**Background**
Laboratories that prepare samples in 96-well plates need an enclosed benchtop pipetting workstation with eight channels. It moves liquid between plates and troughs without an operator at the pipette. The maker is a small instrument builder with a fabrication and machine shop. It can make jigs and single-sided forms, but no closed moulds. Fitters assemble by hand. Volume is 150 machines a year.

**Goals**
- Eight channels, each with its own height, volume and spacing. They close to the plate's 9 mm pitch and open to at least 60 mm between all neighbours.
- At least 25 places for plates of 127.76 x 85.48 mm (±0.25), with every well in reach. Users set out labware beside the machine and load it in groups from the front.
- Use 200 µL disposable tips now. Each pump must already sweep 900 µL for a later, larger tip.
- Collect used tips in a removable 2.5 litre bin.
- Filtered air, at least 60 changes an hour, and UV treatment between runs.

**Constraints**
- At most 1600 mm wide, 900 mm deep (a laboratory doorway) and 1250 mm high, door shut; 300 kg.
- Tip: mouth 5.2 mm, narrowing 0.07 mm per mm, seated 7 mm deep, reaching 50 mm below the channel's end. Seating takes up to 20 N a channel, all eight at once.
- Tips must pass over labware 120 mm tall and reach well bottoms 3 mm above the plate's seat.
- The door needs at most 50 N and stays open unaided.
- Opening it cuts drive power despite one failed contact. Nothing may drop, and no axis may lose its place.
- A 200 ml spill stays on the deck.
- 100 to 240 V, at most 500 W; 15 to 30 °C; wiped with 70% ethanol.

**Design reasoning**

**What the brief asks of the structure**

Eight tips at 20 N push the arm up with 160 N. The worst place is the front row of plates, 527 mm ahead of the rail face, which gives 84 N m. The arm's weight acts the other way. Drive power can vanish at any moment, so the vertical drives must hold without it.

**Decisions**

1. **Thirty places in six columns of five.** Columns stand 135 mm apart and rows 96 mm, with the bin to the right. The outermost well column lies at x = -477 mm, so the arm travels ±480 mm. Each column is a loose carrier that can be filled on the bench. A nest of 128.4 x 86.2 mm leaves a plate about 0.7 mm of play, so a sprung pin pushes the plate into one corner.

2. **One rear beam and a cantilevered arm.** A second beam at the front would steady the arm, but would lie across the loading opening. The rear beam is a steel box, 160 x 60 x 6 mm, with two size 15 rails 110 mm apart. The 84 N m becomes 84/0.11 = 764 N, shared by two blocks on each rail. The beam twists by about 0.1 mrad, or 0.06 mm at the front plates.

3. **Two facing rows of four channels.** In a single row at 9 mm pitch, each channel must be thinner than 9 mm, and a 16 mm motor does not fit. Two rows give each channel 18 mm: its cassette is 17 mm thick and clears its neighbour by 1 mm. Only the pumps, 8.4 mm thick, interleave on the common line. The Y blocks are 28.9 mm long and would collide at 18 mm, so neighbours in a row use different pairs of rails.

4. **A motor for each spacing.** A linkage could spread all channels with one motor, but only evenly. Here each channel has a pinion on a fixed rack: 0.06 N m / 5 mm = 12 N. An absolute scale reads its place, so backlash adds no reading error and Y needs no homing.

5. **A screw for height.** A belt would be faster but needs a brake against falling. A Tr 6 x 1.5 screw has a slope of 1.5/(π x 5.25) = 0.09, below the friction expected in its bronze nut, so it should hold itself. At 30% efficiency, 0.025 N m gives 2π x 0.025/0.0015 x 0.3 = 31 N.

6. **A thin, long piston.** A 4.6 mm piston sweeps 16.6 µL/mm, or 1014 µL in 61 mm. A 6 mm piston would need only 36 mm. With the same seal section, though, its seat would grow to 7.7 mm and leave 0.35 mm of wall in the 8.4 mm frame; the 4.6 mm piston leaves 1.05 mm. The 4.5 x 1 O-ring is squeezed from 1 to 0.85 mm. The barrel is screwed and glued into the frame. Barrel, mandrel and ejector sleeve can be exchanged for a later tip if the glue lets go without harm to the thread; this has still to be tried.

7. **The pump motor also ejects.** There is no room in the lane for another motor. Past zero, the slide crosses a 1 mm gap and pushes the ejector sleeve down 5 mm.

8. **A belt for X.** A 9 mm toothed belt on 20-tooth pulleys moves 100 mm a turn: 367 mm/s at 220 rpm. The motor's 1.8 N m gives 113 N.

9. **A door that swings up.** A vertical sash of this height would reach about 1750 mm, and one side-hinged leaf would sweep 1.4 m of floor. Gooseneck hinges carry the door round the top rail to 75°. Two 240 N gas springs act past centre when shut. Open, they give 2 x 240 x 0.149 = 71 N m against about 16 kg x 9.81 x 0.36 m = 57 N m of door.

10. **Clean chamber, electronics behind.** The supply and main board sit on a tray behind the chamber, sealed to the deck by foam. One filtered fan blows in over the plates; another draws air out over the bin.

11. **Safe loss of power.** The door switch has two contacts. On the main board, each is to drop one of two relays in series; the logic is to be fed ahead of them and go on counting. The UV lamp is to be fed behind them, like the drives.

**Making 150 a year**

- Frame: sawn steel tube, mostly with a 4 mm wall, welded and stress relieved. The rail face and eight deck pads are then machined in one set-up, so welding distortion does not reach the axes.
- Roof, floor, back and tray: laser-cut aluminium. The roof is 4 mm thick to take M4 threads; the others are 2 mm.
- Hinge arms: laser-cut 4 mm steel with one flange.
- Side surrounds: routed ABS plate. Filter housings and bin: thermoformed, with 3° draft.
- Door pane and fascia: polycarbonate and ABS sheet, bent hot, with large screw holes for expansion. The polycarbonate is dried first, so that it does not blister.
- Deck, carriers, cassettes and pump frames: milled aluminium. Inside corners follow the cutter.
- Mandrels, barrels and pistons: turned stainless steel; pistons are also ground.
- Bought: rails and blocks, gearmotors with screws, belt, scales, sensors, filters, fans, lamp, gas springs, dampers, sponge strip and supply.

**Assembly**

1. Finish and coat the frame; fit floor, feet and deck.
2. Fit the tray, then the X rails, blocks, tensioner, motor and belt.
3. Build each pump. The piston enters its seal from above, lead-in first, and is screwed to the slide afterwards.
4. Fit pumps to cassettes. Slide the channels on to the arm from its open front, set the racks, then close the arm with the end plate.
5. Rest the arm's two pins on the lower X blocks and bolt it on.
6. Fit the roof with its filters, then the fascia, hinges and door. The hinge pads go on last, so that the gas springs can be fitted at free length.
7. Load the carriers; fit the back and sides.

**Check against the brief**

- Spacing: met, 9 to 78 mm with all eight spread evenly.
- Places: met, 30. The closed group of eight needs ±192 mm in Y and has ±242 mm.
- Pump volume: met, 1014 µL.
- Height: met. A raised tip ends 159 mm above the plate's seat. Well bottoms need 156 mm of travel; there are 170 mm.
- Tip seating: 31 N estimated against 20 N; to be tested.
- Bin: met, about 3.1 litres.
- Spill: missed as drawn. With the deck level, the gutter, 18 mm wide and 4 mm deep, holds about 267 ml. But inside it the twelve holes for the carriers' pins go through the deck, and grooved pins do not seal them. They need a sealant.
- Air: 50 m³/h in 0.67 m³ is 75 changes an hour; to be tested with the filters fitted.
- UV: a 15 W lamp is fitted; its effect is to be tested. Its feed is to run through the two door relays, as UV-C harms eyes and skin; to be tested by failing each contact.
- Size: met, 1426 x 802 x 1113 mm over screw heads, handle, mains inlet and housings.
- Mass: met, 234 kg calculated.
- Door effort: 42 N estimated; to be tested.
- Door stays open: missed. New springs hold it, but weakened ones do not, and it has no stay.
- Power cut and kept positions: left to the main board's circuit, which is not drawn here and must be before release; to be tested by failing each contact.
- Nothing drops: the screws should hold; to be tested with oiled nuts. If one slips, the Z motors need brakes.
- Supply: met. It takes 100 to 240 V and gives at most 350 W, so at 80% efficiency it draws about 440 W. Rated loads are 60 + 8 x 18 + 24 + 15 + 6 = 249 W, leaving 101 W for losses and boards.
- Ethanol: missed until a trial clears the panes and light guide. They are polycarbonate, which blocks UV-C and bears ethanol better than acrylic, which can craze. Where it is bent or screwed, stress may still let it crack. In the panes, the lamp's UV-C will also yellow it and make its surface brittle. Until such samples, those for the panes first aged under the lamp, have stood repeated wiping with 70% ethanol, these parts are cleaned with detergent only. Other surfaces are to be tested.
- Temperature: to be tested.

**Trade-offs**

- The door has no lock or stay. Springs that lose about a fifth of their force will let it sink. Before release it needs a stay that latches by itself and carries the full 57 N m with both springs dead. Where it bears, how it latches at 75° and how one hand frees it have still to be worked out; the model does not have it.
- The open door's front edge hangs about 810 mm above the bench, near head height. A strip of soft sponge rubber, 26 x 14 mm, covers this edge and its corners. The pane ends level with the door frame to make room: 14 mm longer, it would clear the light guide by only 2 mm when shut. The strip softens a knock but does not prevent it. This is not settled: the buyer has still to be asked how high the bench is, and the door may have to open further.
- The airflow is not laminar, so this is no safety cabinet.
- Channels cannot pass each other.
- The cone must be tried on the chosen supplier's tips.

design.py (build123d, millimetres) builds the pieces and their assembly, and ends with product, the parts list, where each made piece names the folder of its shop programs. Its other words: bodies: what moves as one, the first standing still; joins: how the copies of a body hold; joints: a tree, each at 0 in the pose drawn; stops: copies that meet at the end of a range; loops: pins that close a linkage; couples: gears, screws, belts and cables; followers: pushed along until they touch; springs: their two ends; cables: drawn only; order: each copy with the way it comes from, and how far; show: about six seconds of the product at work; yearly: how many are made in a year; spec: the ratings, loads, sizes and flows of such a product. Part 1 of 4:

FILE: design.py
"""Enclosed eight-channel pipetting workstation: cabinet, door, X axis, arm, eight channels with their pumps, deck."""
from collections import namedtuple
from itertools import product as grid
from math import acos, asin, atan2, cos, degrees, dist, hypot, pi, radians, sin, tan

from build123d import *


# The way in which a screw's head, or a round piece's +z, looks.
UP, DOWN, FRONT, REAR, RIGHT, LEFT = Rot(0, 0, 0), Rot(180, 0, 0), Rot(90, 0, 0), Rot(-90, 0, 0), Rot(0, 90, 0), Rot(0, -90, 0)
SIDES, OUTWARD = (-1, 1), {-1: LEFT, 1: RIGHT}
THREAD_PITCH = {2: 0.4, 3: 0.5, 4: 0.7, 5: 0.8, 6: 1, 7: 0.5, 8: 1.25, 12: 1.75}


def spots(way, xs, ys, zs):
    return [Pos(*point) * way for point in grid(xs, ys, zs)]


def pair(half, middle=0):
    return [middle - half, middle + half]


def both_sides(x, points, facing=1):
    return [Pos(side * x, y, z) * OUTWARD[side * facing] for side in SIDES for y, z in points]


def within(frames, places):
    return [frame * place for frame in frames for place in places]


# Profile rails: the rail and the seat of its screws; the block, its steel body, its gap over the rail's foot and its threads.
Guide = namedtuple("Guide", "w h screw seat block_l body_l block_w block_h gap along across deep")
SIZE_7 = Guide(7, 4.8, 2, 2.5, 22.5, 13.5, 17, 8, 1.5, 8, 12, 2.8)
SIZE_9 = Guide(9, 6.5, 3, 3, 28.9, 18.9, 20, 10, 2, 10, 15, 3.2)
SIZE_15 = Guide(15, 15, 4, 9.7, 61, 39.4, 34, 28, 4.3, 26, 26, 6.5)


def rail_screws(size, xs):
    return spots(UP, xs, [0], [size.seat])


def block_screws(size, plate):
    return spots(UP, pair(size.along / 2), pair(size.across / 2), [size.block_h + plate])


# ---- Cabinet
WIDTH, DEPTH, BOTTOM, TOP = 1420, 745, 46, 960
PANE_T, NOSE_R, CORNER_R = 5, 35, 50
DOOR_Z, DOOR_LIP, FASCIA_Z, FASCIA_LIP = 182, 45, 156, 70
DOOR_CORNER_R, EDGE_STRIP_H = 20, 14  # the strip under the door ends 2 above the light guide
WINDOW_W, WINDOW_Z = 1110, (262, 810)
LIGHT_L, LIGHT_H, LIGHT_Y = 1310, 10, (1, 16)
SURROUND_T, SEAM = 12, 1
SIDE_PANE_Y, SIDE_PANE_Z, SIDE_PANE_R, PANE_ROOM = (14, 728), (75, 935), 15, 1.5
SIDE_WINDOW_Y, SIDE_WINDOW_Z = (90, 658), (215, 705)
PORT_Y, PORT_Z, PORT_R, SOCKET_W, SOCKET_H = (140, 325), (78, 158), 12, 24, 12
HANDLE_D, HANDLE_L, HANDLE_Y, HANDLE_Z = 16, 656, -42, 216
POST_T, POST_R, POST_Z = 14, 10, (206, 244)
HANDLE_WALL, HANDLE_SEAT = 2, 8
FOOT_X, FOOT_Y, FOOT_D, SOLE_D, FOOT_RIM, FOOT_H, STEM_D = 560, 110, 56, 52, 22, 26, 12
FOOT_CROWN, FOOT_RECESS, JOURNAL_D, STEM_FLATS, STEM_TOP = 20, (14, 8), 8, (10, 28, 36), 77  # flats: across, from, to
FOOT = [(SOLE_D - 2, 0), (SOLE_D, 1), (FOOT_D, FOOT_RIM - 8), (FOOT_D, FOOT_RIM), (FOOT_CROWN, FOOT_H)]  # turned outlines are diameters and heights
STEM = [(JOURNAL_D - 0.1, FOOT_RECESS[1] - 0.2), (JOURNAL_D - 0.1, FOOT_H), (STEM_D, FOOT_H), (STEM_D, STEM_TOP - 1), (STEM_D - 2, STEM_TOP)]
HOUSING_Y, HOUSING_R = 200, 12
HOUSING_X, HOUSING_W, HOUSING_TOP = {"intake": 0, "exhaust": 443}, {"intake": 292, "exhaust": 352}, {"intake": 1063, "exhaust": 1113}
HOUSING_DRAFT, BRIM_R = 3, 3
HOUSING_WALL, HOUSING_BRIM, VENT_D, VENT_PITCH = 2.5, 18, 10, 15
HALF, SKIN_X = WIDTH / 2, WIDTH / 2 - PANE_T

# ---- Welded frame and its sheets
TUBE, TUBE_DEEP, TUBE_WALL, TUBE_R = 40, 60, 4, 6
SHEET_T, ROOF_T = 2, 4
ROOF_Z = TOP - PANE_T - SEAM
FRAME_X, FRAME_Y, FRAME_Z = HALF - SURROUND_T, (30, DEPTH - SHEET_T), (BOTTOM + PANE_T, ROOF_Z - ROOF_T)
INNER_X, MID_Y, MID_Z = FRAME_X - TUBE, sum(FRAME_Y) / 2, sum(FRAME_Z) / 2
FRAME_D, FRAME_H = FRAME_Y[1] - FRAME_Y[0], FRAME_Z[1] - FRAME_Z[0]
UPRIGHT_X, UPRIGHT_Y, LONG_Y = FRAME_X - TUBE / 2, pair((FRAME_D - TUBE_DEEP) / 2, MID_Y), pair((FRAME_D - TUBE) / 2, MID_Y)
SILL_Z, BEAM_Z, BEAM_H, BEAM_WALL, BEAM_SKIM, BEAD = 200, 595, 160, 6, 2, 4
FOOT_BOSS, STRUT_BOSS, ARM_BOSS = (30, 4, 20, 16, STEM_D), (20, 16, 14, 5, 8), (20, 6, 14, 4, 8)  # collar and spigot, each across and high; thread
PIVOT_BOSS_D, PIVOT_BOSS_L, PIVOT_THREAD = 14, TUBE + BEAD - 1, 12
PIVOT_BOSS = [(10, -PIVOT_BOSS_L), (PIVOT_BOSS_D, 2 - PIVOT_BOSS_L), (PIVOT_BOSS_D, -0.5), (PIVOT_BOSS_D - 1, 0)]  # the outer weld is dressed flush
UPRIGHT_AT = {(side, end): Pos(side * UPRIGHT_X, UPRIGHT_Y[end], MID_Z) for side in SIDES for end in (0, 1)}
EAVES_AT = {side: Pos(side * UPRIGHT_X, MID_Y, FRAME_Z[1] - TUBE / 2) for side in SIDES}
BASE_RAILS, DECK_RAILS, TOP_RAILS = (spots(UP, [0], LONG_Y, [z]) for z in (FRAME_Z[0] + TUBE / 2, SILL_Z - TUBE_DEEP / 2, FRAME_Z[1] - TUBE_DEEP / 2))
FOOT_RAILS, FLOOR_BEARER_AT = spots(UP, pair(FOOT_X), [MID_Y], [FRAME_Z[0] + TUBE / 2]), Pos(0, MID_Y, FRAME_Z[0] + TUBE / 2)
FEET = spots(UP, pair(FOOT_X), pair(MID_Y - FOOT_Y, MID_Y), [0])
FOOT_BOSSES, SOLE_SCREWS = within(FEET, [Pos(Z=FRAME_Z[0]) * DOWN]), within(FEET, [Pos(Z=STEM[0][1]) * DOWN])
BEAM_AT = Pos(0, UPRIGHT_Y[1], BEAM_Z)
TRAY_Y, TRAY_Z = FRAME_Y[1] - TUBE_DEEP, (220, 519)
TRAY_AT, BACK_AT = Pos(0, TRAY_Y, sum(TRAY_Z) / 2) * FRONT, Pos(0, DEPTH, MID_Z) * FRONT
ROOF_AT, FLOOR_AT = Pos(0, MID_Y, FRAME_Z[1]), Pos(0, MID_Y, FRAME_Z[0] - SHEET_T)
PORT_AT = Pos(-FRAME_X, sum(PORT_Y) / 2, sum(PORT_Z) / 2) * RIGHT
SOCKETS = spots(LEFT, [-FRAME_X], (210, 285), (97, 118, 139))
PANE_SCREW_Z, WASHER_T = (217, 666), 1
PANE_SCREWS = both_sides(HALF, [*grid([40], PANE_SCREW_Z), *grid(pair(195, sum(SIDE_PANE_Y) / 2), [921])])
SURROUND_SCREWS = both_sides(SKIN_X - 3.5, list(grid(UPRIGHT_Y, (120, 500, 880))))
PORT_SCREWS = spots(RIGHT, [SHEET_T - FRAME_X], pair(103, sum(PORT_Y) / 2), [sum(PORT_Z) / 2])
BACK_SCREWS = spots(REAR, pair(UPRIGHT_X + 10), [DEPTH], PANE_SCREW_Z) + spots(REAR, pair(300), [DEPTH], pair((FRAME_H - TUBE) / 2, MID_Z))
ROOF_SCREWS = spots(UP, (-600, -200, 200, 600), LONG_Y[1:], [ROOF_Z]) + spots(UP, pair(UPRIGHT_X), [130], [ROOF_Z])
FLOOR_SCREWS = within([FLOOR_AT], spots(DOWN, (-FOOT_X, 0, FOOT_X), pair(220), [0]) + spots(DOWN, pair(FOOT_X / 2), [LONG_Y[1] - MID_Y], [0]))
FASCIA_SCREWS = spots(DOWN, (-600, -200, 200, 600), [LONG_Y[0] + 6], [BOTTOM])
BUFFER_D, FASCIA_BUFFERS = 16, spots(FRONT, pair(400), [FRAME_Y[0]], [FASCIA_Z - 8.5])
TRAY_SCREWS = spots(FRONT, pair(UPRIGHT_X), [TRAY_Y - SHEET_T], pair(120, sum(TRAY_Z) / 2))

# ---- Door frame, gooseneck hinges, gas springs and interlock
DOOR_T, DOOR_WALL, STILE_W, DOOR_FRAME_Z, DOOR_OPEN = 20, 2.5, 135, (182, TOP - NOSE_R), 75
TAPE_T, TAPE_W, GASKET_T, GASKET_W = 1, 25, 6, 10
DOOR_FACE = PANE_T + TAPE_T
DOOR_Y, DOOR_BACK = DOOR_FACE + DOOR_T / 2, DOOR_FACE + DOOR_T
STILE_AT = {side: Pos(side * (WINDOW_W + STILE_W) / 2, DOOR_Y, sum(DOOR_FRAME_Z) / 2) for side in SIDES}
DOOR_RAIL_AT = [Pos(0, DOOR_Y, (DOOR_FRAME_Z[end] + WINDOW_Z[end]) / 2) for end in (0, 1)]
POSTS = {side: Pos(side * HANDLE_L / 2, 0, HANDLE_Z) for side in SIDES}
POST_SCREWS = spots(REAR, pair((HANDLE_L + POST_T) / 2), [DOOR_FACE + DOOR_WALL], pair(9, sum(POST_Z) / 2 - 2))
HINGE_Y, HINGE_Z, HINGE_T, HINGE_BEND, HINGE_X = 105, FRAME_Z[1] - TUBE / 2, 4, 4, INNER_X - BEAD - 2
NECK_R, NECK_W, LEG_W, LEG_Z, HINGE_FLANGE = 107, 28, 33, (450, 870), 38
BALL_X, FRAME_BALL, DOOR_BALL, BALL_D, STRUT_N = HINGE_X - HINGE_T - ARM_BOSS[1] - 12, (72, 785), (47, 470), 10, 240
STRUT_LEAN = degrees(atan2(DOOR_BALL[0] - FRAME_BALL[0], FRAME_BALL[1] - DOOR_BALL[1]))
STRUT_SHUT, STRUT_LONG, STRUT_STROKE = dist(FRAME_BALL, DOOR_BALL), 440, 180
HINGE_AT = {side: Pos(side * HINGE_X, HINGE_Y, HINGE_Z) for side in SIDES}
PIVOTS, STRUT_BOSSES = both_sides(INNER_X - BEAD, [(HINGE_Y, HINGE_Z)], -1), both_sides(INNER_X, [FRAME_BALL], -1)
ARM_BOSSES = both_sides(HINGE_X - HINGE_T, [DOOR_BALL], -1)
HINGE_SCREWS = spots(REAR, pair(HINGE_X - 29), [DOOR_BACK + HINGE_T], (500, 675, 850))
HINGE_PAD_T, HINGE_PADS = 3, spots(UP, pair(HINGE_X - HINGE_T), [FRAME_Y[0] + TUBE], [FRAME_Z[1] - TUBE_DEEP])
DAMPER_D, DAMPER_STROKE, DAMPERS = 12, 50, spots(REAR, pair(UPRIGHT_X + 5), [FRAME_Y[0] + TUBE_DEEP], [720])
INTERLOCK_AT, MAGNET_AT = Pos(INNER_X, 54, 300) * LEFT, Pos(INNER_X - 16, DOOR_BACK, 300) * REAR * Rot(Z=90)
INTERLOCK_SCREWS = spots(UP, pair(30), [0], [13])
HINGE_NUTS, ACTUATOR_NUTS = within(HINGE_SCREWS, [Pos(Z=-HINGE_T)]), within([MAGNET_AT * Pos(Z=-13)], INTERLOCK_SCREWS)

# ---- Air, light and power
# Filtered air comes in over the plates and leaves over the waste bin.
FILTER_W, FILTER_H, FILTER_RIM, FOAM_T, FOAM_SET = {"intake": 220, "exhaust": 280}, {"intake": 46, "exhaust": 76}, 14, 3, 2
FAN_W, FAN_H, FAN_BORE = 120, 32, 114
HOUSING_AT = {air: Pos(HOUSING_X[air], HOUSING_Y + HOUSING_W[air] / 2, ROOF_Z) for air in HOUSING_X}
PILLAR_H = {air: FILTER_H[air] + 2 * FOAM_SET for air in HOUSING_X}
FAN_PLATE_AT = {air: HOUSING_AT[air] * Pos(Z=PILLAR_H[air]) for air in HOUSING_X}
PILLARS = {air: [Rot(Z=turn) * Pos(60, FILTER_W[air] / 2 + 4.5) for turn in range(0, 360, 90)] for air in HOUSING_X}
BRIM_SCREWS = {air: spots(UP, pair(100), pair(HOUSING_W[air] / 2 + 11.5), [HOUSING_WALL]) for air in HOUSING_X}
FAN_SCREWS = spots(UP, pair(52.5), pair(52.5), [ROOF_T + FAN_H])
LAMP_AT = Pos(0, 140, FRAME_Z[1])
LAMP_SCREWS = spots(UP, pair(200), [0], [ROOF_T])
SUPPLY_AT, MAIN_AT, INLET_AT = Pos(-330, TRAY_Y, 400) * REAR, Pos(-60, TRAY_Y + 8, 400) * REAR, Pos(-560, DEPTH, 400) * REAR
SUPPLY_SCREWS = spots(DOWN, pair(75), pair(25), [-SHEET_T])
EARTH_STUDS = [*spots(REAR, (-530, -500, -470), [TRAY_Y - SHEET_T], [340]), Pos(-540, DEPTH, 300) * FRONT]  # the first takes the incoming earth alone
BOARD_T, MAIN_BOARD, ARM_BOARD, CHANNEL_BOARD, INLET_CUT, STANDOFF_L = 1.6, (180, 120), (100, 60), (56, 96), (28, 48), 10
MAIN_SCREWS, ARM_BOARD_SCREWS = (spots(UP, pair(w / 2 - 5) + between, pair(h / 2 - 5), [BOARD_T]) for (w, h), between in ((MAIN_BOARD, [-3]), (ARM_BOARD, [])))
MAIN_PLUGS = {"supply": (-55, 52), "bus": (-58, -51), "x motor": (-20, -51), "lamp": (7, -51), "door": (22, -51), "x home": (37, -51), "exhaust": (51, -51),
              "intake": (64, -51), "light": (18, 51), "modules": (36, 51), "usb": (66, 51)}
ARM_PLUGS = {"bus": (-43, 0), **{n: (19 * ((n - 1) // 2) - 25, 24 * (-1) ** n) for n in range(1, 9)}}
DUCT_D, DECK_DUCT_D, GROMMET_D = 32, 22, 14  # each passes its leads' plugs
DUCTS = within([BEAM_AT], [Pos(MAIN_AT.position.X, 0, -BEAM_H / 2) * DOWN, *spots(UP, (MAIN_AT.position.X, 610), [0], [BEAM_H / 2])])
GROMMETS = {air: at * Pos(0, FILTER_W[air] / 2 + 20) for air, at in HOUSING_AT.items()}
CLIP_T, CLIP_EYE = 1.2, Pos(10, 0, 4) * REAR
CABLE_CLIPS = spots(FRONT * Rot(Z=-90), (560, 60), [FRAME_Y[1] - TUBE - CLIP_T], [HINGE_Z])

# ---- Deck and labware
DECK_T, DECK_W, DECK_D, PAD, PAD_SKIM, BEARER_X = 10, 2 * INNER_X - 2, FRAME_D - 4, (50, 24, 6), 2, 330
DECK_Z, ARM_Y = SILL_Z + PAD[2] + DECK_T, 350
DECK_AT, DECK_DUCT = Pos(0, MID_Y, DECK_Z), Pos(MAIN_AT.position.X, TRAY_Y + 17, DECK_Z)
DOWEL_PADS, BEARER_PADS = spots(UP, pair(600), LONG_Y[:1], [SILL_Z]), spots(Rot(Z=90), pair(BEARER_X), [MID_Y], [SILL_Z])
DECK_PADS = [Pos(0, LONG_Y[0], SILL_Z), *spots(UP, (-600, 0, 600), LONG_Y[1:], [SILL_Z])]
PAD_SCREW, PAD_DOWEL = spots(UP, (0, 15), [0], [PAD[2] + DECK_T])
DECK_SCREWS, DECK_DOWELS = within(DOWEL_PADS + DECK_PADS, [PAD_SCREW]), within(DOWEL_PADS, [PAD_DOWEL])
EARTH_SCREWS = [Pos(-INNER_X, UPRIGHT_Y[1], 340) * RIGHT, Pos(-500, TRAY_Y + 12, DECK_Z)]  # frame and deck
GUTTER_X, GUTTER_Y, GUTTER_W, GUTTER_DEEP = DECK_W / 2 - 7, (62, TRAY_Y - 13), 18, 4  # holds 270 ml
TRACK, CARRIER_W, CARRIER_L, CARRIER_H, NEST_PITCH = 135, 134, 530, 15, 96
PIN_D, PIN_L, PIN_Y, PIN_PLAY, PIN_SLOT, PIN_DEEP, PIN_LEAD = 6, 16, 192, 0.1, 3, 7.5, 1.5
BOW_W, BOW_H, BOW_D, BOWS = 88, 32, 8, spots(UP, [0], pair(CARRIER_L / 2 - 8), [CARRIER_H])
BOW_SCREWS = spots(DOWN, pair(BOW_W / 2), [0], [-10])
NEST, NEST_DEEP, NEST_LEAD, NEST_RELIEF, GRIP_GAP = (128.4, 86.2), 5, 1, 6.4, 50  # SBS nest
SBS, SBS_R, WELL_PITCH, TIP_RACK_H = (127.76, 85.48), 3.2, 9, 58  # SBS plate, wells 96
CARRIERS = spots(UP, [TRACK * k - 427.5 for k in range(6)], [ARM_Y], [DECK_Z])
NESTS = spots(UP, [0], [NEST_PITCH * k for k in range(-2, 3)], [CARRIER_H - NEST_DEEP])
# A sprung pin in each nest, pressed 0.5 aside, pushes the labware into the front left corner.
DATUM, THRUST_D, THRUST_BODY, THRUST_SET = Pos((SBS[0] - NEST[0]) / 2, (SBS[1] - NEST[1]) / 2), 3, (6, 7), Pos(X=-0.5)
THRUST_AT = DATUM * Pos(SBS[0] / 2 - SBS_R, SBS[1] / 2 - SBS_R) * Rot(Z=60) * Pos(X=SBS_R + THRUST_D / 2)
DECK_PINS = within(CARRIERS, spots(UP, [0], pair(PIN_Y), [0]))
BIN, BIN_T, BIN_R, BIN_RIM, BIN_SEAT = (130, 320, 80), 1.5, 6, 12, 5
BIN_AT = Pos(420, ARM_Y, DECK_Z - BIN_SEAT + BIN[2]) * DOWN

# ---- X axis
X_END, ARM_X = 480, 252
FACE_Y = TRAY_Y + BEAM_SKIM
RAIL_L, RAIL_Z, BLOCK_H, BLOCK_X = 1120, pair(55, BEAM_Z), SIZE_15.block_h, 50
SHOULDER_Z = RAIL_Z[0] - SIZE_15.w / 2 - BEAM_Z  # the lower rail lies against this step
RAILS, BLOCKS = spots(FRONT, [0], [FACE_Y], RAIL_Z), spots(FRONT, pair(BLOCK_X, ARM_X), [FACE_Y], RAIL_Z)
RAIL_SCREWS, BLOCK_SCREWS = rail_screws(SIZE_15, range(-540, 541, 60)), block_screws(SIZE_15, 7)
PULLEY_X, PULLEY_R, BELT_T, BELT_H = 600, 15, 2, (9, 18)
BUFFERS = spots(FRONT, pair(X_END + BLOCK_X + (SIZE_15.block_l + BUFFER_D) / 2), [FACE_Y], pair(53, BEAM_Z))
DRIVE_AT, IDLER_AT = spots(FRONT, pair(PULLEY_X), [FACE_Y], [BEAM_Z])
X_MOTOR_SCREWS, X_MOTOR_PILOT, X_MOTOR_HATCH, HATCH_R = spots(UP, pair(19), pair(19), [0]), 38.2, 66, 6
TENSIONER_L, TENSIONER_W, TENSIONER_T, JACK_L, JACK_H = 90, 24, 6, 10, 8
TENSIONER_SCREWS = spots(UP, pair(32), [0], [TENSIONER_T])
JACK_AT, JACK_SCREW, JACK_FIXINGS = IDLER_AT * Pos(X=-TENSIONER_L / 2 - 10), Pos(-10, 0, 3.5) * LEFT, spots(UP, [0], pair(7), [JACK_H])
X_SENSOR_AT, SENSOR_SCREW = Pos(-X_END, FACE_Y, BEAM_Z - 29) * FRONT, Pos(0, 8.75, 2.5)
CHAIN_W, CHAIN_H, CHAIN_R, CHAIN_TROUGH, TROUGH_T = 25, 15, 38, (580, 30, 20), 2  # troughs: long, wide, high
CHAIN_TROUGH_AT = Pos(270, UPRIGHT_Y[1] - 8, BEAM_Z + BEAM_H / 2)
CHAIN_TROUGH_SCREWS, LINK_SCREWS = spots(UP, [CHAIN_TROUGH[0] / 2 - 10], [0], [TROUGH_T]), spots(UP, pair(7), [0], [2])
LINKS = [CHAIN_TROUGH_AT * Pos(x - CHAIN_TROUGH_AT.position.X, 0, TROUGH_T + z) for x, z in ((0, 0), (ARM_X, 2 * CHAIN_R))]

# ---- Pump, from the end of its mandrel, +x toward its cassette
NOZZLE_Z, LANE_T, CUTTER_R, RELIEF = 435, 8.4, 2.5, 1.5
PISTON_D, PISTON_L, PISTON_THREAD, STROKE, EJECT, EJECT_GAP = 4.6, 90, 5, 61, 5, 1
CONE_D, CONE_L, TIP_TAPER, TIP_BORE, TIP_SEAT, SHANK_D, AIR_D = 4.75, 10, 0.07, 5.2, 7, 5.95, 2.5  # tip cone 200 and tip 200
SLEEVE_Z, SLEEVE_H, SLEEVE_BORE, BARREL_Z, SPIGOT_D, SPIGOT_L, BOND = TIP_SEAT + 1, 13, 6, 23, 5, 6, 0.03
BARREL_D, BARREL_BORE, BARREL_THREAD, BARREL_NECK, BARREL_NOSE, GALLERY, PORT_D = 8, 4.8, 7, 6.3, 12, 3, 1
PUMP_Z, FOOT_TOP, SEAL_D, SEAL_ROOM = 91, 107, 6.3, 1.4
SLIDE_Z, SLIDE_T, SLIDE_H, SLIDE_BACK, ROD_X, LEAD_X, SPINE_X, HEAD_H = 127, 8, 28, 3, 12, 24, (41, 68.5), 8
LEAD_D, LEAD_PITCH, NUT_THREAD, NUT_L = 4, 1, 7, 14
LEDGE_Z, HEAD_Z = SLIDE_Z - EJECT - EJECT_GAP, SLIDE_Z + SLIDE_H + STROKE
PUMP_TOP = HEAD_Z + HEAD_H
ROD_D, ROD_Z, ROD_THREAD, CLIP_D, CLIP_W = 3, 15, 6, 2.3, 0.65
SPRING_D, SPRING_WIRE, SPRING_L, SPRING_FREE = 4.5, 0.4, 13.5, 20
ROD_L, CLIP_Z = SLIDE_Z - EJECT_GAP - ROD_Z, FOOT_TOP + SPRING_L
PUMP_MOTOR_AT, PRESSURE_AT = Pos(LEAD_X, 0, PUMP_TOP), Pos(-10.5, 0, PUMP_Z + BARREL_NOSE - GALLERY / 2) * LEFT
PUMP_MOTOR_SCREWS, PILOT_HOLE = spots(UP, pair(11), [0], [1.5]), 6.4
SLIDE_AT, NUT_AT, PISTON_SCREW = Pos(Z=SLIDE_Z), Pos(LEAD_X, 0, SLIDE_Z + SLIDE_T), Pos(Z=SLIDE_Z + SLIDE_T)
SLIDE_RAIL_L, SLIDE_RAIL_AT, SLIDE_BLOCK_AT = 90, *spots(LEFT, SPINE_X[:1], [0], ((LEDGE_Z + HEAD_Z) / 2, SLIDE_Z + SLIDE_H / 2))
SLIDE_RAIL_SCREWS, SLIDE_SCREWS = rail_screws(SIZE_7, (-30, 0, 30)), within([SLIDE_BLOCK_AT], block_screws(SIZE_7, SLIDE_BACK))
FLAG_D, FLAG_L, FLAG_SEAT, PISTON_FLAG_X, Z_FLAG_X = 3, 16, 5, 30, 41
PISTON_SENSOR_AT, FLAGS = Pos(PISTON_FLAG_X, 0, FOOT_TOP) * Rot(Z=90), [Pos(PISTON_FLAG_X, 0, SLIDE_Z) * DOWN, Pos(Z_FLAG_X, 0, PUMP_TOP)]
WAY_W, WAY_DEEP, PUMP_WAY = 4.4, 2, [(38, 114), (45, 114), (45, PUMP_TOP + 3)]  # open grooves for the sensors' leads
ROD_GROOVE, BARREL_L = CLIP_Z - ROD_Z - 0.05, PUMP_Z - BARREL_Z
PISTON_FLATS, BARREL_FLATS, ROD_FLATS = (4, -5.5, -1.5), (7, BARREL_L - 10, BARREL_L - 4), (2.5, 10, 14)
PISTON = [(PISTON_D - 0.8, -PISTON_L), (PISTON_D, 1.5 - PISTON_L), (PISTON_D, 0)]
BARREL = [(BARREL_D, 0), (BARREL_D, BARREL_L), (BARREL_NECK, BARREL_L), (BARREL_NECK, BARREL_L + RELIEF), (BARREL_THREAD, BARREL_L + RELIEF),
          (BARREL_THREAD, BARREL_L + BARREL_NOSE - GALLERY - 0.35), (BARREL_NECK, BARREL_L + BARREL_NOSE - GALLERY), (BARREL_NECK, BARREL_L + BARREL_NOSE)]
# Mandrel: cone, shank, flange, spigot.
MANDREL = [(CONE_D - 0.5, 0), (CONE_D + 0.4 * TIP_TAPER, 0.4), (CONE_D + CONE_L * TIP_TAPER, CONE_L), (SHANK_D, CONE_L + 0.5),
           (SHANK_D, SLEEVE_Z + SLEEVE_H), (BARREL_D, SLEEVE_Z + SLEEVE_H), (BARREL_D, BARREL_Z), (SPIGOT_D - BOND, BARREL_Z),
           (SPIGOT_D - BOND, BARREL_Z + SPIGOT_L - 0.8), (SPIGOT_D - 0.6, BARREL_Z + SPIGOT_L)]

# ---- Cassette, in the pump's axes
MODULE, TEETH, BACKLASH, PRESSURE_ANGLE, HUB_D, HUB_L, PINION_L, MOTOR_SHAFT_D = 0.5, 20, 0.05, 20, 8, 4, 10, 3
PITCH_R, TOOTH_PITCH, ARM_MID = MODULE * TEETH / 2, MODULE * pi, BEAM_Z - NOZZLE_Z
CASSETTE_T, CASSETTE_X, CASSETTE_Y, CASSETTE_Z, SEAT_X, WEB, WALL = 17, (56, 87), -4.25, (-25, 241.5), 90, 3, 4
CASSETTE_SIDES, BAR_X, BAR_TOP, TAB_X, TAB_H, TAB_T = pair(CASSETTE_T / 2, CASSETTE_Y), (35.5, 138), CASSETTE_Z[1] + 6, 108, 10, 9
# Neighbours in a row run on different pairs of rails, so that their blocks pass each other.
LEVELS, SEAT_H, SPANNER_X, LIP = {"High": (133, 215), "Low": (105, 187)}, 27, (71, 84.5), (7, 6)
Y_BLOCKS = {level: spots(LEFT * Rot(Z=90), [SEAT_X + SIZE_9.block_h], [CASSETTE_Y], zs) for level, zs in LEVELS.items()}
Y_BLOCK_SCREWS = block_screws(SIZE_9, SEAT_X - SPANNER_X[1])
READER_AT, READER_H, READER_SCREWS = Pos(CASSETTE_X[1], CASSETTE_Y, ARM_MID) * RIGHT, 10, spots(UP, pair(7), [0], [2.5])
READER_WAY, SENSOR_WAY = [(SEAT_X, ARM_MID), (80, ARM_MID), (80, BAR_TOP + 3)], [(60, CASSETTE_Z[1] - 3), (60, BAR_TOP + 3)]
TIE_EYES = [Pos(55.5, 0, BAR_TOP), Pos(133, CASSETTE_Y, BAR_TOP)]
Z_TRAVEL, Z_RAIL_L, Z_BLOCK_Z, REBATE_X = 170, 240, (165, 210), 73.5
Z_RAIL_AT, *Z_BLOCKS = spots(REAR * Rot(Z=90), [CASSETTE_X[0] + SIZE_7.w / 2], [CASSETTE_SIDES[0] + WALL], (PUMP_TOP - 1 - Z_RAIL_L / 2, *Z_BLOCK_Z))
Z_RAIL_SCREWS, PUMP_SCREWS = rail_screws(SIZE_7, [45 * k - 112.5 for k in range(6)]), within(Z_BLOCKS, block_screws(SIZE_7, 2.8))
LIFT_D, LIFT_PITCH, LIFT_L, LIFT_NUT = 6, 1.5, 242, (14, 8, 15)
LIFT_NUT_AT = Pos(SPINE_X[0] + LIFT_NUT[1] / 2, -(LANE_T + LIFT_NUT[1]) / 2, sum(Z_BLOCK_Z) / 2)
LIFT_NUT_SCREWS = spots(REAR, [6.5], [LIFT_NUT[1] / 2 + 5], pair(4))
Y_MOTOR_L, Y_MOTOR_AT = 55, Pos(119.5, CASSETTE_Y, CASSETTE_Z[1] + WEB) * DOWN
Z_MOTOR_L, Z_WEB = 64, 8
Z_MOTOR_AT = Pos(LIFT_NUT_AT.position.X, LIFT_NUT_AT.position.Y, CASSETTE_Z[1] + Z_WEB) * DOWN
GEARMOTOR_TAPS, PINION_AT, SET_SCREW = spots(UP, pair(6.5), [0], [0]), Pos(Z=WEB + 0.5), Pos(HUB_D / 2, 0, HUB_L / 2) * RIGHT
Y_MOTOR_SCREWS, Z_MOTOR_SCREWS = within([Y_MOTOR_AT * Pos(Z=WEB)], GEARMOTOR_TAPS), within([Z_MOTOR_AT * Pos(Z=Z_WEB)], GEARMOTOR_TAPS)
Z_SENSOR_AT = Pos(Z_FLAG_X, 0, CASSETTE_Z[1]) * DOWN * Rot(Z=-90)
BOARD_AT = Pos((CASSETTE_X[0] + TAB_X) / 2, CASSETTE_SIDES[0] + TAB_T, BAR_TOP + 1 + CHANNEL_BOARD[1] / 2) * REAR
BOARD_SCREWS = spots(UP, pair(22), [CHANNEL_BOARD[1] / 2 - 4.5], [BOARD_T])
CHANNEL_PLUGS = {"z home": (-21, 33), "z motor": (-8, 33), "y scale": (6, 33), "y motor": (19, 33),
                 "pump motor": (-17, -41), "pressure": (-21, -31), "piston home": (-11, -31), "bus": (14, -41)}

# ---- Arm: two like rows face each other
ARM_L, ARM_T, CHEEK_X, CHEEK_T, CHEEK_H, RAIL_SEAT, RAIL_PLAY = 590, 12, 109, 20, 140, 1, 0.05
RACK_L, RACK_W, RACK_H, RACK_GAPS = ARM_L - 4, 8, 15, range(-184, 185)
ROWS = [Pos(ARM_X, ARM_Y, NOZZLE_Z) * Rot(Z=turn) for turn in (0, 180)]
ROW_Y = [(n - 3.5) * WELL_PITCH * (-1) ** n for n in range(8)]
CHANNELS, CHANNEL_LEVELS = [ROWS[n % 2] * Pos(Y=y) for n, y in enumerate(ROW_Y)], ["High", "High", "Low", "Low"] * 2
Y_RUNNERS = [channel * runner for channel, level in zip(CHANNELS, CHANNEL_LEVELS) for runner in Y_BLOCKS[level]]
Y_SHAFTS = [channel * Y_MOTOR_AT * Rot(Z=99 - degrees((y + CASSETTE_Y) / PITCH_R + pi / TEETH) % (360 / TEETH)) for channel, y in zip(CHANNELS, ROW_Y)]
Y_RAILS, Y_RAIL_SCREWS = within([Pos(Y=-CASSETTE_Y)], Y_BLOCKS["High"] + Y_BLOCKS["Low"]), rail_screws(SIZE_9, range(-280, 281, 80))
CHEEK_AT, SCALE_AT = Pos(CHEEK_X, 0, ARM_MID), Pos(CHEEK_X - CHEEK_T / 2, 0, ARM_MID) * LEFT
RACK_AT = Pos(Y_MOTOR_AT.position.X - PITCH_R, 0, ARM_MID + (CHEEK_H + RACK_W) / 2) * RIGHT
RACK_SCREWS = spots(UP, [CHEEK_X - 3], (-260, -90, 90, 260), [ARM_MID + CHEEK_H / 2 + RACK_W])
ARM_TROUGH = (560, 20, 20)
ARM_TROUGH_AT = CHEEK_AT * Pos((CHEEK_T + ARM_TROUGH[1]) / 2, 0, 48) * Rot(Z=90)
ARM_TROUGH_SCREWS = spots(FRONT, (-240, 0, 240), [ARM_TROUGH[1] / 2 - TROUGH_T], [12])
Y_BUFFER_H, Y_BUFFERS = (8, 25), [Pos(80, -ARM_L / 2, ARM_MID) * REAR, Pos(80, ARM_L / 2, ARM_MID) * FRONT]
Y_END, Y_SPARE = ARM_L / 2 - Y_BUFFER_H[0] + ROW_Y[0] + CASSETTE_SIDES[0], WELL_PITCH - CASSETTE_T / 2
CHEEK_TAPS, CHEEK_DOWELS, DOWEL_SLOT_W = (-62, 0, 62), pair(41), PIN_D + 0.03
END_AT, CARRIAGE_AT = Pos(ARM_X, ARM_Y - ARM_L / 2, BEAM_Z) * FRONT, Pos(ARM_X, FACE_Y - BLOCK_H, BEAM_Z) * FRONT
END_SCREWS = spots(UP, pair(CHEEK_X), CHEEK_TAPS, [ARM_T])
LEDGE_PINS = spots(UP, pair(BLOCK_X), [RAIL_Z[0] - BEAM_Z + (SIZE_15.block_w + PIN_D) / 2], [ARM_T])  # the arm rests on the lower blocks while it is screwed on
CLAMP_L, CLAMP_D, CLAMP_H, CLAMP_T, LAND_W, LAND_H = 40, 20, 15, 3, 8, 1.8
GROOVE_X, GROOVE_Y, GROOVE_W, GROOVE_DEEP = range(-15, 16, 5), (10, CLAMP_D + 3), 3.2, 2.2  # belt teeth HTD 5M
CLAMP_AT = Pos(ARM_X, FACE_Y - BLOCK_H, BEAM_Z + PULLEY_R)
ANCHOR_SCREWS, CLAMP_SCREWS = spots(FRONT, pair(6), [-7], [-CLAMP_H / 2]), spots(UP, pair(14), [4.5], [LAND_H + CLAMP_T])
TOW_T, TOW_R, TOW_W, TOW_AT = 3, 4, 50, Pos(ARM_X, ARM_Y + ARM_L / 2, BEAM_Z + BEAM_H / 2)
TOW_SCREWS, ARM_BOARD_AT = within([TOW_AT], spots(FRONT, pair(15), [-TOW_T], [-12])), TOW_AT * Pos(0, STANDOFF_L - TOW_T, 35) * REAR


# ---- Features
def block(xs, ys, zs, mode=Mode.ADD):
    with Locations(Pos(sum(xs) / 2, sum(ys) / 2, sum(zs) / 2)):
        Box(*(abs(b - a) for a, b in (xs, ys, zs)), mode=mode)


def disc(d, z0, z1, mode=Mode.ADD):
    with Locations((0, 0, (z0 + z1) / 2)):
        Cylinder(d / 2, abs(z1 - z0), mode=mode)


def holes(places, d, depth, origin=Pos(), above=0):
    """Holes down each place's axis; origin is where the piece stands among these places."""
    with Locations(*[origin.inverse() * place for place in places]):
        disc(d, -depth, above, Mode.SUBTRACT)


def tapped(places, d, depth, origin=Pos()):
    """Blind threads, with the core hole three pitches deeper."""
    holes(places, d, depth, origin)
    holes(places, d - THREAD_PITCH[d], depth + 3 * THREAD_PITCH[d], origin)


def flats(across, z0, z1):
    """Two flats for a spanner on a round piece."""
    for side in SIDES:
        block(pair(across), (side * across / 2, side * across), (z0, z1), Mode.SUBTRACT)


def patch(us, vs, radius=0, mode=Mode.ADD):
    with Locations((sum(us) / 2, sum(vs) / 2)):
        size = abs(us[1] - us[0]), abs(vs[1] - vs[0])
        RectangleRounded(*size, radius, mode=mode) if radius else Rectangle(*size, mode=mode)


def round_inside(outline):
    """Gives a sketch's square inside corners the cutter's radius."""
    face = outline.face()
    fillet([corner for corner in outline.vertices() if sum(map(face.is_inside, grid(pair(0.1, corner.X), pair(0.1, corner.Y), [0]))) == 3], CUTTER_R)


def side_pocket(xs, ys, zs):
    """A pocket that is milled along y."""
    with BuildSketch(Plane.XZ.offset(-ys[1])) as mouth:
        patch(xs, zs, CUTTER_R)
    extrude(mouth.sketch, ys[1] - ys[0], mode=Mode.SUBTRACT)


def wire_way(y, points):
    with BuildSketch(Plane.XZ.offset(-y)) as way:
        for start, end in zip(points, points[1:]):
            SlotCenterPoint((Vector(start) + Vector(end)) / 2, end, WAY_W)
    extrude(way.sketch, WAY_DEEP, dir=(0, -1, 0), mode=Mode.SUBTRACT)


def turned(outline):
    """A solid of revolution about z, from diameters and heights."""
    with BuildSketch(Plane.XZ) as half:
        Polygon((0, outline[0][1]), *[(d / 2, z) for d, z in outline], (0, outline[-1][1]), align=None)
    revolve(half.sketch, Axis.Z)


def box_tube(plane, w, h, length, wall=TUBE_WALL, radius=TUBE_R):
    with BuildSketch(plane) as ring:
        patch(pair(w / 2), pair(h / 2), radius)
        patch(pair(w / 2 - wall), pair(h / 2 - wall), max(radius - wall, 0), Mode.SUBTRACT)
    extrude(ring.sketch, length / 2, both=True)


def bent_angle(plane, legs, t, radius, length):
    """Sheet bent square: its outer corner at the plane's origin, its legs along the plane's x and y."""
    with BuildSketch(plane) as section:
        Polygon((0, 0), (legs[0], 0), (legs[0], t), (t, t), (t, legs[1]), (0, legs[1]), align=None)
        fillet(section.vertices().sort_by_distance((t, t))[0], radius)
        fillet(section.vertices().sort_by_distance((0, 0))[0], radius + t)
    extrude(section.sketch, length / 2, both=True)


def rack_gaps(plane, gaps):
    """Tooth gaps along the plane's x, which is the pitch line; the teeth point to its +y."""
    half, slope = TOOTH_PITCH / 4, tan(radians(PRESSURE_ANGLE))
    root, mouth = -1.25 * MODULE, 1.1 * MODULE
    comb = [(k * TOOTH_PITCH + side * (half + y * slope), y) for k in gaps for side, y in ((-1, mouth), (-1, root), (1, root), (1, mouth))]
    with BuildSketch(plane) as cutter:
        Polygon(*comb, (comb[-1][0], 2 * mouth), (comb[0][0], 2 * mouth), align=None)
    extrude(cutter.sketch, RACK_W, both=True, mode=Mode.SUBTRACT)


# ---- Frame
def make_upright(side, end):
    at = UPRIGHT_AT[side, end]
    with BuildPart() as upright:
        box_tube(Plane.XY, TUBE, TUBE_DEEP, FRAME_H - 2 * SEAM)
        holes(PANE_SCREWS + SURROUND_SCREWS + BACK_SCREWS + TRAY_SCREWS + within([INTERLOCK_AT], INTERLOCK_SCREWS), 4, 20, at)
        holes(EARTH_SCREWS, 4, 8, at)
        holes(STRUT_BOSSES, STRUT_BOSS[2] + 0.1, 5, at)
        holes(DAMPERS, DAMPER_D, 5, at)
        holes(DAMPERS, 8, TUBE_DEEP, at)
    return upright.part


def make_eaves_rail(side):
    with BuildPart() as rail:
        box_tube(Plane.XZ, TUBE, TUBE, FRAME_D - 2 * TUBE_DEEP)
        holes(PANE_SCREWS + ROOF_SCREWS, 4, 18, EAVES_AT[side])
        holes(PIVOTS, PIVOT_BOSS_D + 0.1, TUBE + BEAD, EAVES_AT[side])
    return rail.part


def make_top_rail(end):
    with BuildPart() as rail:
        box_tube(Plane.YZ, TUBE, TUBE_DEEP, 2 * INNER_X)
        holes(ROOF_SCREWS + BACK_SCREWS + CABLE_CLIPS, 4, 10, TOP_RAILS[end])
    return rail.part


def make_base_rail(end):
    with BuildPart() as rail:
        box_tube(Plane.YZ, TUBE, TUBE, 2 * INNER_X)
        holes(FASCIA_SCREWS + FLOOR_SCREWS + BACK_SCREWS, 4, 10, BASE_RAILS[end])
    return rail.part


def make_deck_rail():
    with BuildPart() as rail:
        box_tube(Plane.YZ, TUBE, TUBE_DEEP, 2 * INNER_X)
        holes(DECK_SCREWS + DECK_DOWELS, 7, 22, DECK_RAILS[0])  # room for tap and reamer under the pads
        holes(FASCIA_BUFFERS, 4, 8, DECK_RAILS[0])
    return rail.part


def make_side_rail():
    with BuildPart() as rail:
        box_tube(Plane.XZ, TUBE, TUBE, FRAME_D - 2 * TUBE_DEEP)
    return rail.part


def make_deck_bearer():
    with BuildPart() as bearer:
        box_tube(Plane.XZ, TUBE, TUBE, FRAME_D - 2 * TUBE)
    return bearer.part


def make_floor_bearer():
    with BuildPart() as bearer:
        add(make_deck_bearer())
        holes(FLOOR_SCREWS, 4, 8, FLOOR_BEARER_AT)
    return bearer.part


def make_pad(screw, dowel):
    """A seat for the deck, machined in the welded frame in one set-up with the rail face."""
    with BuildPart() as pad:
        block(pair(PAD[0] / 2), pair(PAD[1] / 2), (0, PAD[2]))
        if screw:
            holes([PAD_SCREW], 4, PAD[2] + DECK_T)
        if dowel:
            holes([PAD_DOWEL], PIN_D, PAD[2] + DECK_T)
    return pad.part


def make_foot_rail():
    with BuildPart() as rail:
        box_tube(Plane.XZ, TUBE, TUBE, FRAME_D - 2 * TUBE)
        holes(FOOT_BOSSES, FOOT_BOSS[2] + 0.25, 5, FOOT_RAILS[0])
        holes(FLOOR_SCREWS, 4, 8, FOOT_RAILS[0])
    return rail.part


def make_x_beam():
    with BuildPart() as beam:
        box_tube(Plane.YZ, TUBE_DEEP, BEAM_H, 2 * INNER_X, BEAM_WALL, 2 * BEAM_WALL)
        block(pair(INNER_X), (-TUBE_DEEP, BEAM_SKIM - TUBE_DEEP / 2), (SHOULDER_Z, BEAM_H), Mode.SUBTRACT)
        with BuildSketch(Plane.XZ):
            patch(pair(X_MOTOR_HATCH / 2, -PULLEY_X), pair(X_MOTOR_HATCH / 2), HATCH_R)
        extrude(amount=-TUBE_DEEP, mode=Mode.SUBTRACT)
        holes([DRIVE_AT], X_MOTOR_PILOT, 6, BEAM_AT)
        holes(within([DRIVE_AT], X_MOTOR_SCREWS), 4.5, 6, BEAM_AT)
        holes(within(RAILS, RAIL_SCREWS) + within([IDLER_AT], TENSIONER_SCREWS) + within([JACK_AT], JACK_FIXINGS), 4, 16, BEAM_AT)
        holes(BUFFERS + within([CHAIN_TROUGH_AT], CHAIN_TROUGH_SCREWS) + within(LINKS[:1], LINK_SCREWS), 4, 12, BEAM_AT)
        holes(DUCTS, DUCT_D, BEAM_WALL, BEAM_AT)
        holes([X_SENSOR_AT * SENSOR_SCREW], 3, 8, BEAM_AT)
    return beam.part


def make_boss(collar_d, collar_h, spigot_d, spigot_h, thread):
    with BuildPart() as boss:
        turned([(spigot_d - 1, -spigot_h), (spigot_d, 0.5 - spigot_h), (spigot_d, 0), (collar_d, 0), (collar_d, collar_h)])
        disc(thread, -spigot_h, collar_h, Mode.SUBTRACT)
    return boss.part


def make_pivot_boss():
    with BuildPart() as boss:
        turned(PIVOT_BOSS)
        tapped([UP], 6, PIVOT_THREAD)
    return boss.part


def make_foot():
    with BuildPart() as foot:
        turned(FOOT)
        disc(JOURNAL_D, 0, FOOT_H, Mode.SUBTRACT)
        holes([DOWN], *FOOT_RECESS)
    return foot.part


def make_foot_stem():
    """A spanner turns it in the foot, which stands still on the bench."""
    with BuildPart() as stem:
        turned(STEM)
        flats(*STEM_FLATS)
        tapped([Pos(Z=STEM[0][1]) * DOWN], 4, 9)
    return stem.part


# ---- Covers
def make_surround(side):
    at, inset = Pos(X=side * FRAME_X), PANE_T + SEAM
    with BuildPart() as surround:
        with BuildSketch(Plane.YZ):
            patch((inset, DEPTH), (BOTTOM + inset, TOP - inset), NOSE_R - inset)
            patch(SIDE_WINDOW_Y, SIDE_WINDOW_Z, 8, Mode.SUBTRACT)
            if side < 0:
                patch(PORT_Y, PORT_Z, PORT_R, Mode.SUBTRACT)
        extrude(amount=side * SURROUND_T)
        with BuildSketch(Plane.YZ.offset(side * SURROUND_T)):
            patch(SIDE_PANE_Y, SIDE_PANE_Z, SIDE_PANE_R)
            offset(amount=PANE_ROOM)
        extrude(amount=-side * (PANE_T + TAPE_T), mode=Mode.SUBTRACT)
        holes(PANE_SCREWS + SURROUND_SCREWS, 6, SURROUND_T, at)
        holes(SURROUND_SCREWS, 14, 0, at, above=PANE_T)
        holes(PORT_SCREWS, 3, SURROUND_T, at)
    return surround.part


def make_side_pane(side):
    with BuildPart() as pane:
        with BuildSketch(Plane.YZ):
            patch(SIDE_PANE_Y, SIDE_PANE_Z, SIDE_PANE_R)
            if side < 0:
                patch(PORT_Y, (0, PORT_Z[1]), PORT_R, Mode.SUBTRACT)
        extrude(amount=side * PANE_T)
        holes(PANE_SCREWS, 6, PANE_T, Pos(X=side * SKIN_X))
    return pane.part


def make_port_plate():
    with BuildPart() as plate:
        with BuildSketch():
            RectangleRounded(PORT_Z[1] - PORT_Z[0] + 2, PORT_Y[1] - PORT_Y[0] + 40, 3)
            with Locations(*[Pos((PORT_AT.inverse() * socket).position) for socket in SOCKETS]):
                Rectangle(SOCKET_H, SOCKET_W, mode=Mode.SUBTRACT)
        extrude(amount=SHEET_T)
        holes(PORT_SCREWS, 3.6, SHEET_T, PORT_AT)
    return plate.part


def wrapped_panel(lip, height, way, corner_r=CORNER_R):
    """A front panel that wraps round the cabinet's edge at z = 0 and runs up (1) or down (-1) to two round corners."""
    with BuildPart() as panel:
        bent_angle(Plane((0, 0, 0), (0, 1, 0), (way, 0, 0)), (lip, height), PANE_T, NOSE_R - PANE_T, WIDTH)
        fillet(panel.edges().filter_by(Axis.Y).group_by(Axis((0, 0, 0), (0, 0, way)))[-1], corner_r)
    return panel.part


def make_fascia():
    with BuildPart() as fascia:
        add(wrapped_panel(FASCIA_LIP, FASCIA_Z - BOTTOM, 1))
        holes(FASCIA_SCREWS, 6, PANE_T, Pos(Z=BOTTOM))
    return fascia.part


def make_light_guide():
    with BuildPart() as guide:
        block(pair(LIGHT_L / 2), LIGHT_Y, (0, LIGHT_H))
    return guide.part


def make_roof():
    with BuildPart() as roof:
        with BuildSketch():
            patch(pair(FRAME_X - 0.5), (NOSE_R - MID_Y, DEPTH - MID_Y), 2)
            for air, at in HOUSING_AT.items():
                half = FILTER_W[air] / 2 - FILTER_RIM
                patch(pair(half, at.position.X), pair(half, at.position.Y - MID_Y), 5, Mode.SUBTRACT)
        extrude(amount=ROOF_T)
        holes(ROOF_SCREWS + within([LAMP_AT], LAMP_SCREWS), 5, ROOF_T, ROOF_AT)
        holes(GROMMETS.values(), GROMMET_D, ROOF_T, ROOF_AT)
        for air, at in HOUSING_AT.items():
            holes(within([at], PILLARS[air] + BRIM_SCREWS[air]), 4, 8, ROOF_AT)
    return roof.part


def make_floor():
    with BuildPart() as floor:
        with BuildSketch():
            patch(pair(FRAME_X - 0.5), (FASCIA_LIP + 2 - MID_Y, FRAME_D / 2), 2)
        extrude(amount=SHEET_T)
        holes(FLOOR_SCREWS, 5, SHEET_T, FLOOR_AT)
        holes(FOOT_BOSSES, FOOT_BOSS[0] + 12, 0, FLOOR_AT, above=SHEET_T)
    return floor.part


def make_back_panel():
    with BuildPart() as panel:
        with BuildSketch():
            RectangleRounded(2 * FRAME_X - 1, FRAME_H - 1, 2)
            with Locations((INLET_AT.position.X, INLET_AT.position.Z - MID_Z)):
                Rectangle(*INLET_CUT, mode=Mode.SUBTRACT)
            with Locations((SUPPLY_AT.position.X, SUPPLY_AT.position.Z - MID_Z)), GridLocations(12, 120, 18, 2):
                SlotOverall(60, 4, rotation=90, mode=Mode.SUBTRACT)
        extrude(amount=SHEET_T)
        holes(BACK_SCREWS, 5, SHEET_T, BACK_AT)
        holes(EARTH_STUDS, 4, 0, BACK_AT, above=SHEET_T)
    return panel.part


def make_tray():
    with BuildPart() as tray:
        with BuildSketch():
            RectangleRounded(2 * FRAME_X - 2, TRAY_Z[1] - TRAY_Z[0], 2)
        extrude(amount=SHEET_T)
        holes(TRAY_SCREWS + within([SUPPLY_AT], SUPPLY_SCREWS), 5, SHEET_T, TRAY_AT)
        holes(within([MAIN_AT], MAIN_SCREWS), 4.2, 12, TRAY_AT)
        holes(EARTH_STUDS, 4, 0, TRAY_AT, above=SHEET_T)
    return tray.part


def drawn_form(size, radius, brim, wall, inset):
    """The outside of a thermoformed box that stands on its brim, or the face that lies inset under it."""
    *sides, height = size
    with BuildPart() as form:
        with BuildSketch():
            Rectangle(*[side + height * tan(radians(HOUSING_DRAFT)) - 2 * inset for side in sides])
        extrude(amount=height - inset, taper=HOUSING_DRAFT)
        fillet(form.edges().filter_by_position(Axis.Z, 1, height), radius - inset)
        block(*[pair(side / 2 + brim + 4 * inset) for side in sides], (-8 * inset, wall - inset))
        fillet(form.faces().filter_by(Plane.XY).sort_by(Axis.Z)[1].inner_wires()[0].edges(), BRIM_R + inset)
    return form.part


def housing_form(air, inset):
    return drawn_form((HOUSING_W[air], HOUSING_W[air], HOUSING_TOP[air] - ROOF_Z), HOUSING_R, HOUSING_BRIM, HOUSING_WALL, inset)


def housing_vents(air):
    columns = int(FILTER_W[air] / VENT_PITCH / 2)
    return spots(REAR, [VENT_PITCH * k for k in range(-columns, columns + 1)], [HOUSING_W[air] / 2 + 3], [HOUSING_TOP[air] - ROOF_Z - VENT_PITCH * k for k in (2, 3, 4)])


def make_housing(air):
    with BuildPart() as housing:
        add(housing_form(air, 0))
        add(housing_form(air, HOUSING_WALL), mode=Mode.SUBTRACT)
        holes(BRIM_SCREWS[air], 5.5, HOUSING_WALL)
        holes(housing_vents(air), VENT_D, 10)
    return housing.part


def make_fan_plate(air):
    with BuildPart() as plate:
        with BuildSketch():
            patch(*[pair(FILTER_W[air] / 2 + 13)] * 2, 5)
            Circle(FAN_BORE / 2, mode=Mode.SUBTRACT)
        extrude(amount=ROOF_T)
        holes(PILLARS[air], 4.5, 0, above=ROOF_T)
        holes(FAN_SCREWS, 4, FAN_H + ROOF_T)
    return plate.part


def make_filter_gasket(air):
    with BuildPart() as gasket:
        box_tube(Plane.XY, FILTER_W[air], FILTER_W[air], FOAM_T, FILTER_RIM - 2, 5)
    return gasket.part


# ---- Door
def make_stile(side):
    with BuildPart() as stile:
        box_tube(Plane.XY, STILE_W, DOOR_T, DOOR_FRAME_Z[1] - DOOR_FRAME_Z[0], DOOR_WALL, 0)
        holes(HINGE_NUTS, 7, DOOR_WALL, STILE_AT[side])
        holes(ACTUATOR_NUTS, 6, DOOR_WALL, STILE_AT[side])
    return stile.part


def make_door_rail(end):
    with BuildPart() as rail:
        box_tube(Plane.YZ, DOOR_T, abs(DOOR_FRAME_Z[end] - WINDOW_Z[end]), WINDOW_W, DOOR_WALL, 0)
        holes(POST_SCREWS, 5.5, DOOR_WALL, DOOR_RAIL_AT[end])
        holes(POST_SCREWS, 10, 0, DOOR_RAIL_AT[end], above=DOOR_T)
    return rail.part


def make_door_pane():
    with BuildPart() as pane:
        add(wrapped_panel(DOOR_LIP, TOP - DOOR_Z, -1, DOOR_CORNER_R))
        holes(POST_SCREWS, 10, DOOR_T, Pos(Z=TOP))
    return pane.part


def make_edge_strip():
    """A soft cover for the door's lower edge and corners, which hang near head height when it is open."""
    with BuildPart() as strip:
        block(pair(HALF), (0, PANE_T), (-EDGE_STRIP_H, 0))
        fillet(strip.edges().filter_by(Axis.Y).group_by(Axis.Z)[0], EDGE_STRIP_H - 2)
        block(pair(WINDOW_W / 2 + STILE_W), (PANE_T, DOOR_BACK), (-EDGE_STRIP_H, 0))  # it passes between the side surrounds
    return strip.part


def make_handle_post(side):
    low, high = (z - HANDLE_Z for z in POST_Z)
    slope = atan2(high, -HANDLE_Y) - asin(POST_R / hypot(high, HANDLE_Y))
    with BuildPart() as post:
        with BuildSketch(Plane.YZ):
            with BuildLine():
                flanks = Polyline((HANDLE_Y, low), (0, low), (0, high), (HANDLE_Y - POST_R * sin(slope), POST_R * cos(slope)))
                ThreePointArc(flanks @ 1, (HANDLE_Y - POST_R, 0), flanks @ 0)
            make_face()
        extrude(amount=POST_T, dir=(side, 0, 0))
        holes([Pos(Y=HANDLE_Y) * OUTWARD[-side]], HANDLE_D + 0.2, HANDLE_SEAT + 1)
        tapped(POST_SCREWS, 5, 18.5, POSTS[side])
    return post.part


def make_handle_bar():
    with BuildPart() as bar:
        with BuildSketch(Plane.YZ):
            Circle(HANDLE_D / 2)
            Circle(HANDLE_D / 2 - HANDLE_WALL, mode=Mode.SUBTRACT)
        extrude(amount=HANDLE_L / 2 + HANDLE_SEAT, both=True)
    return bar.part
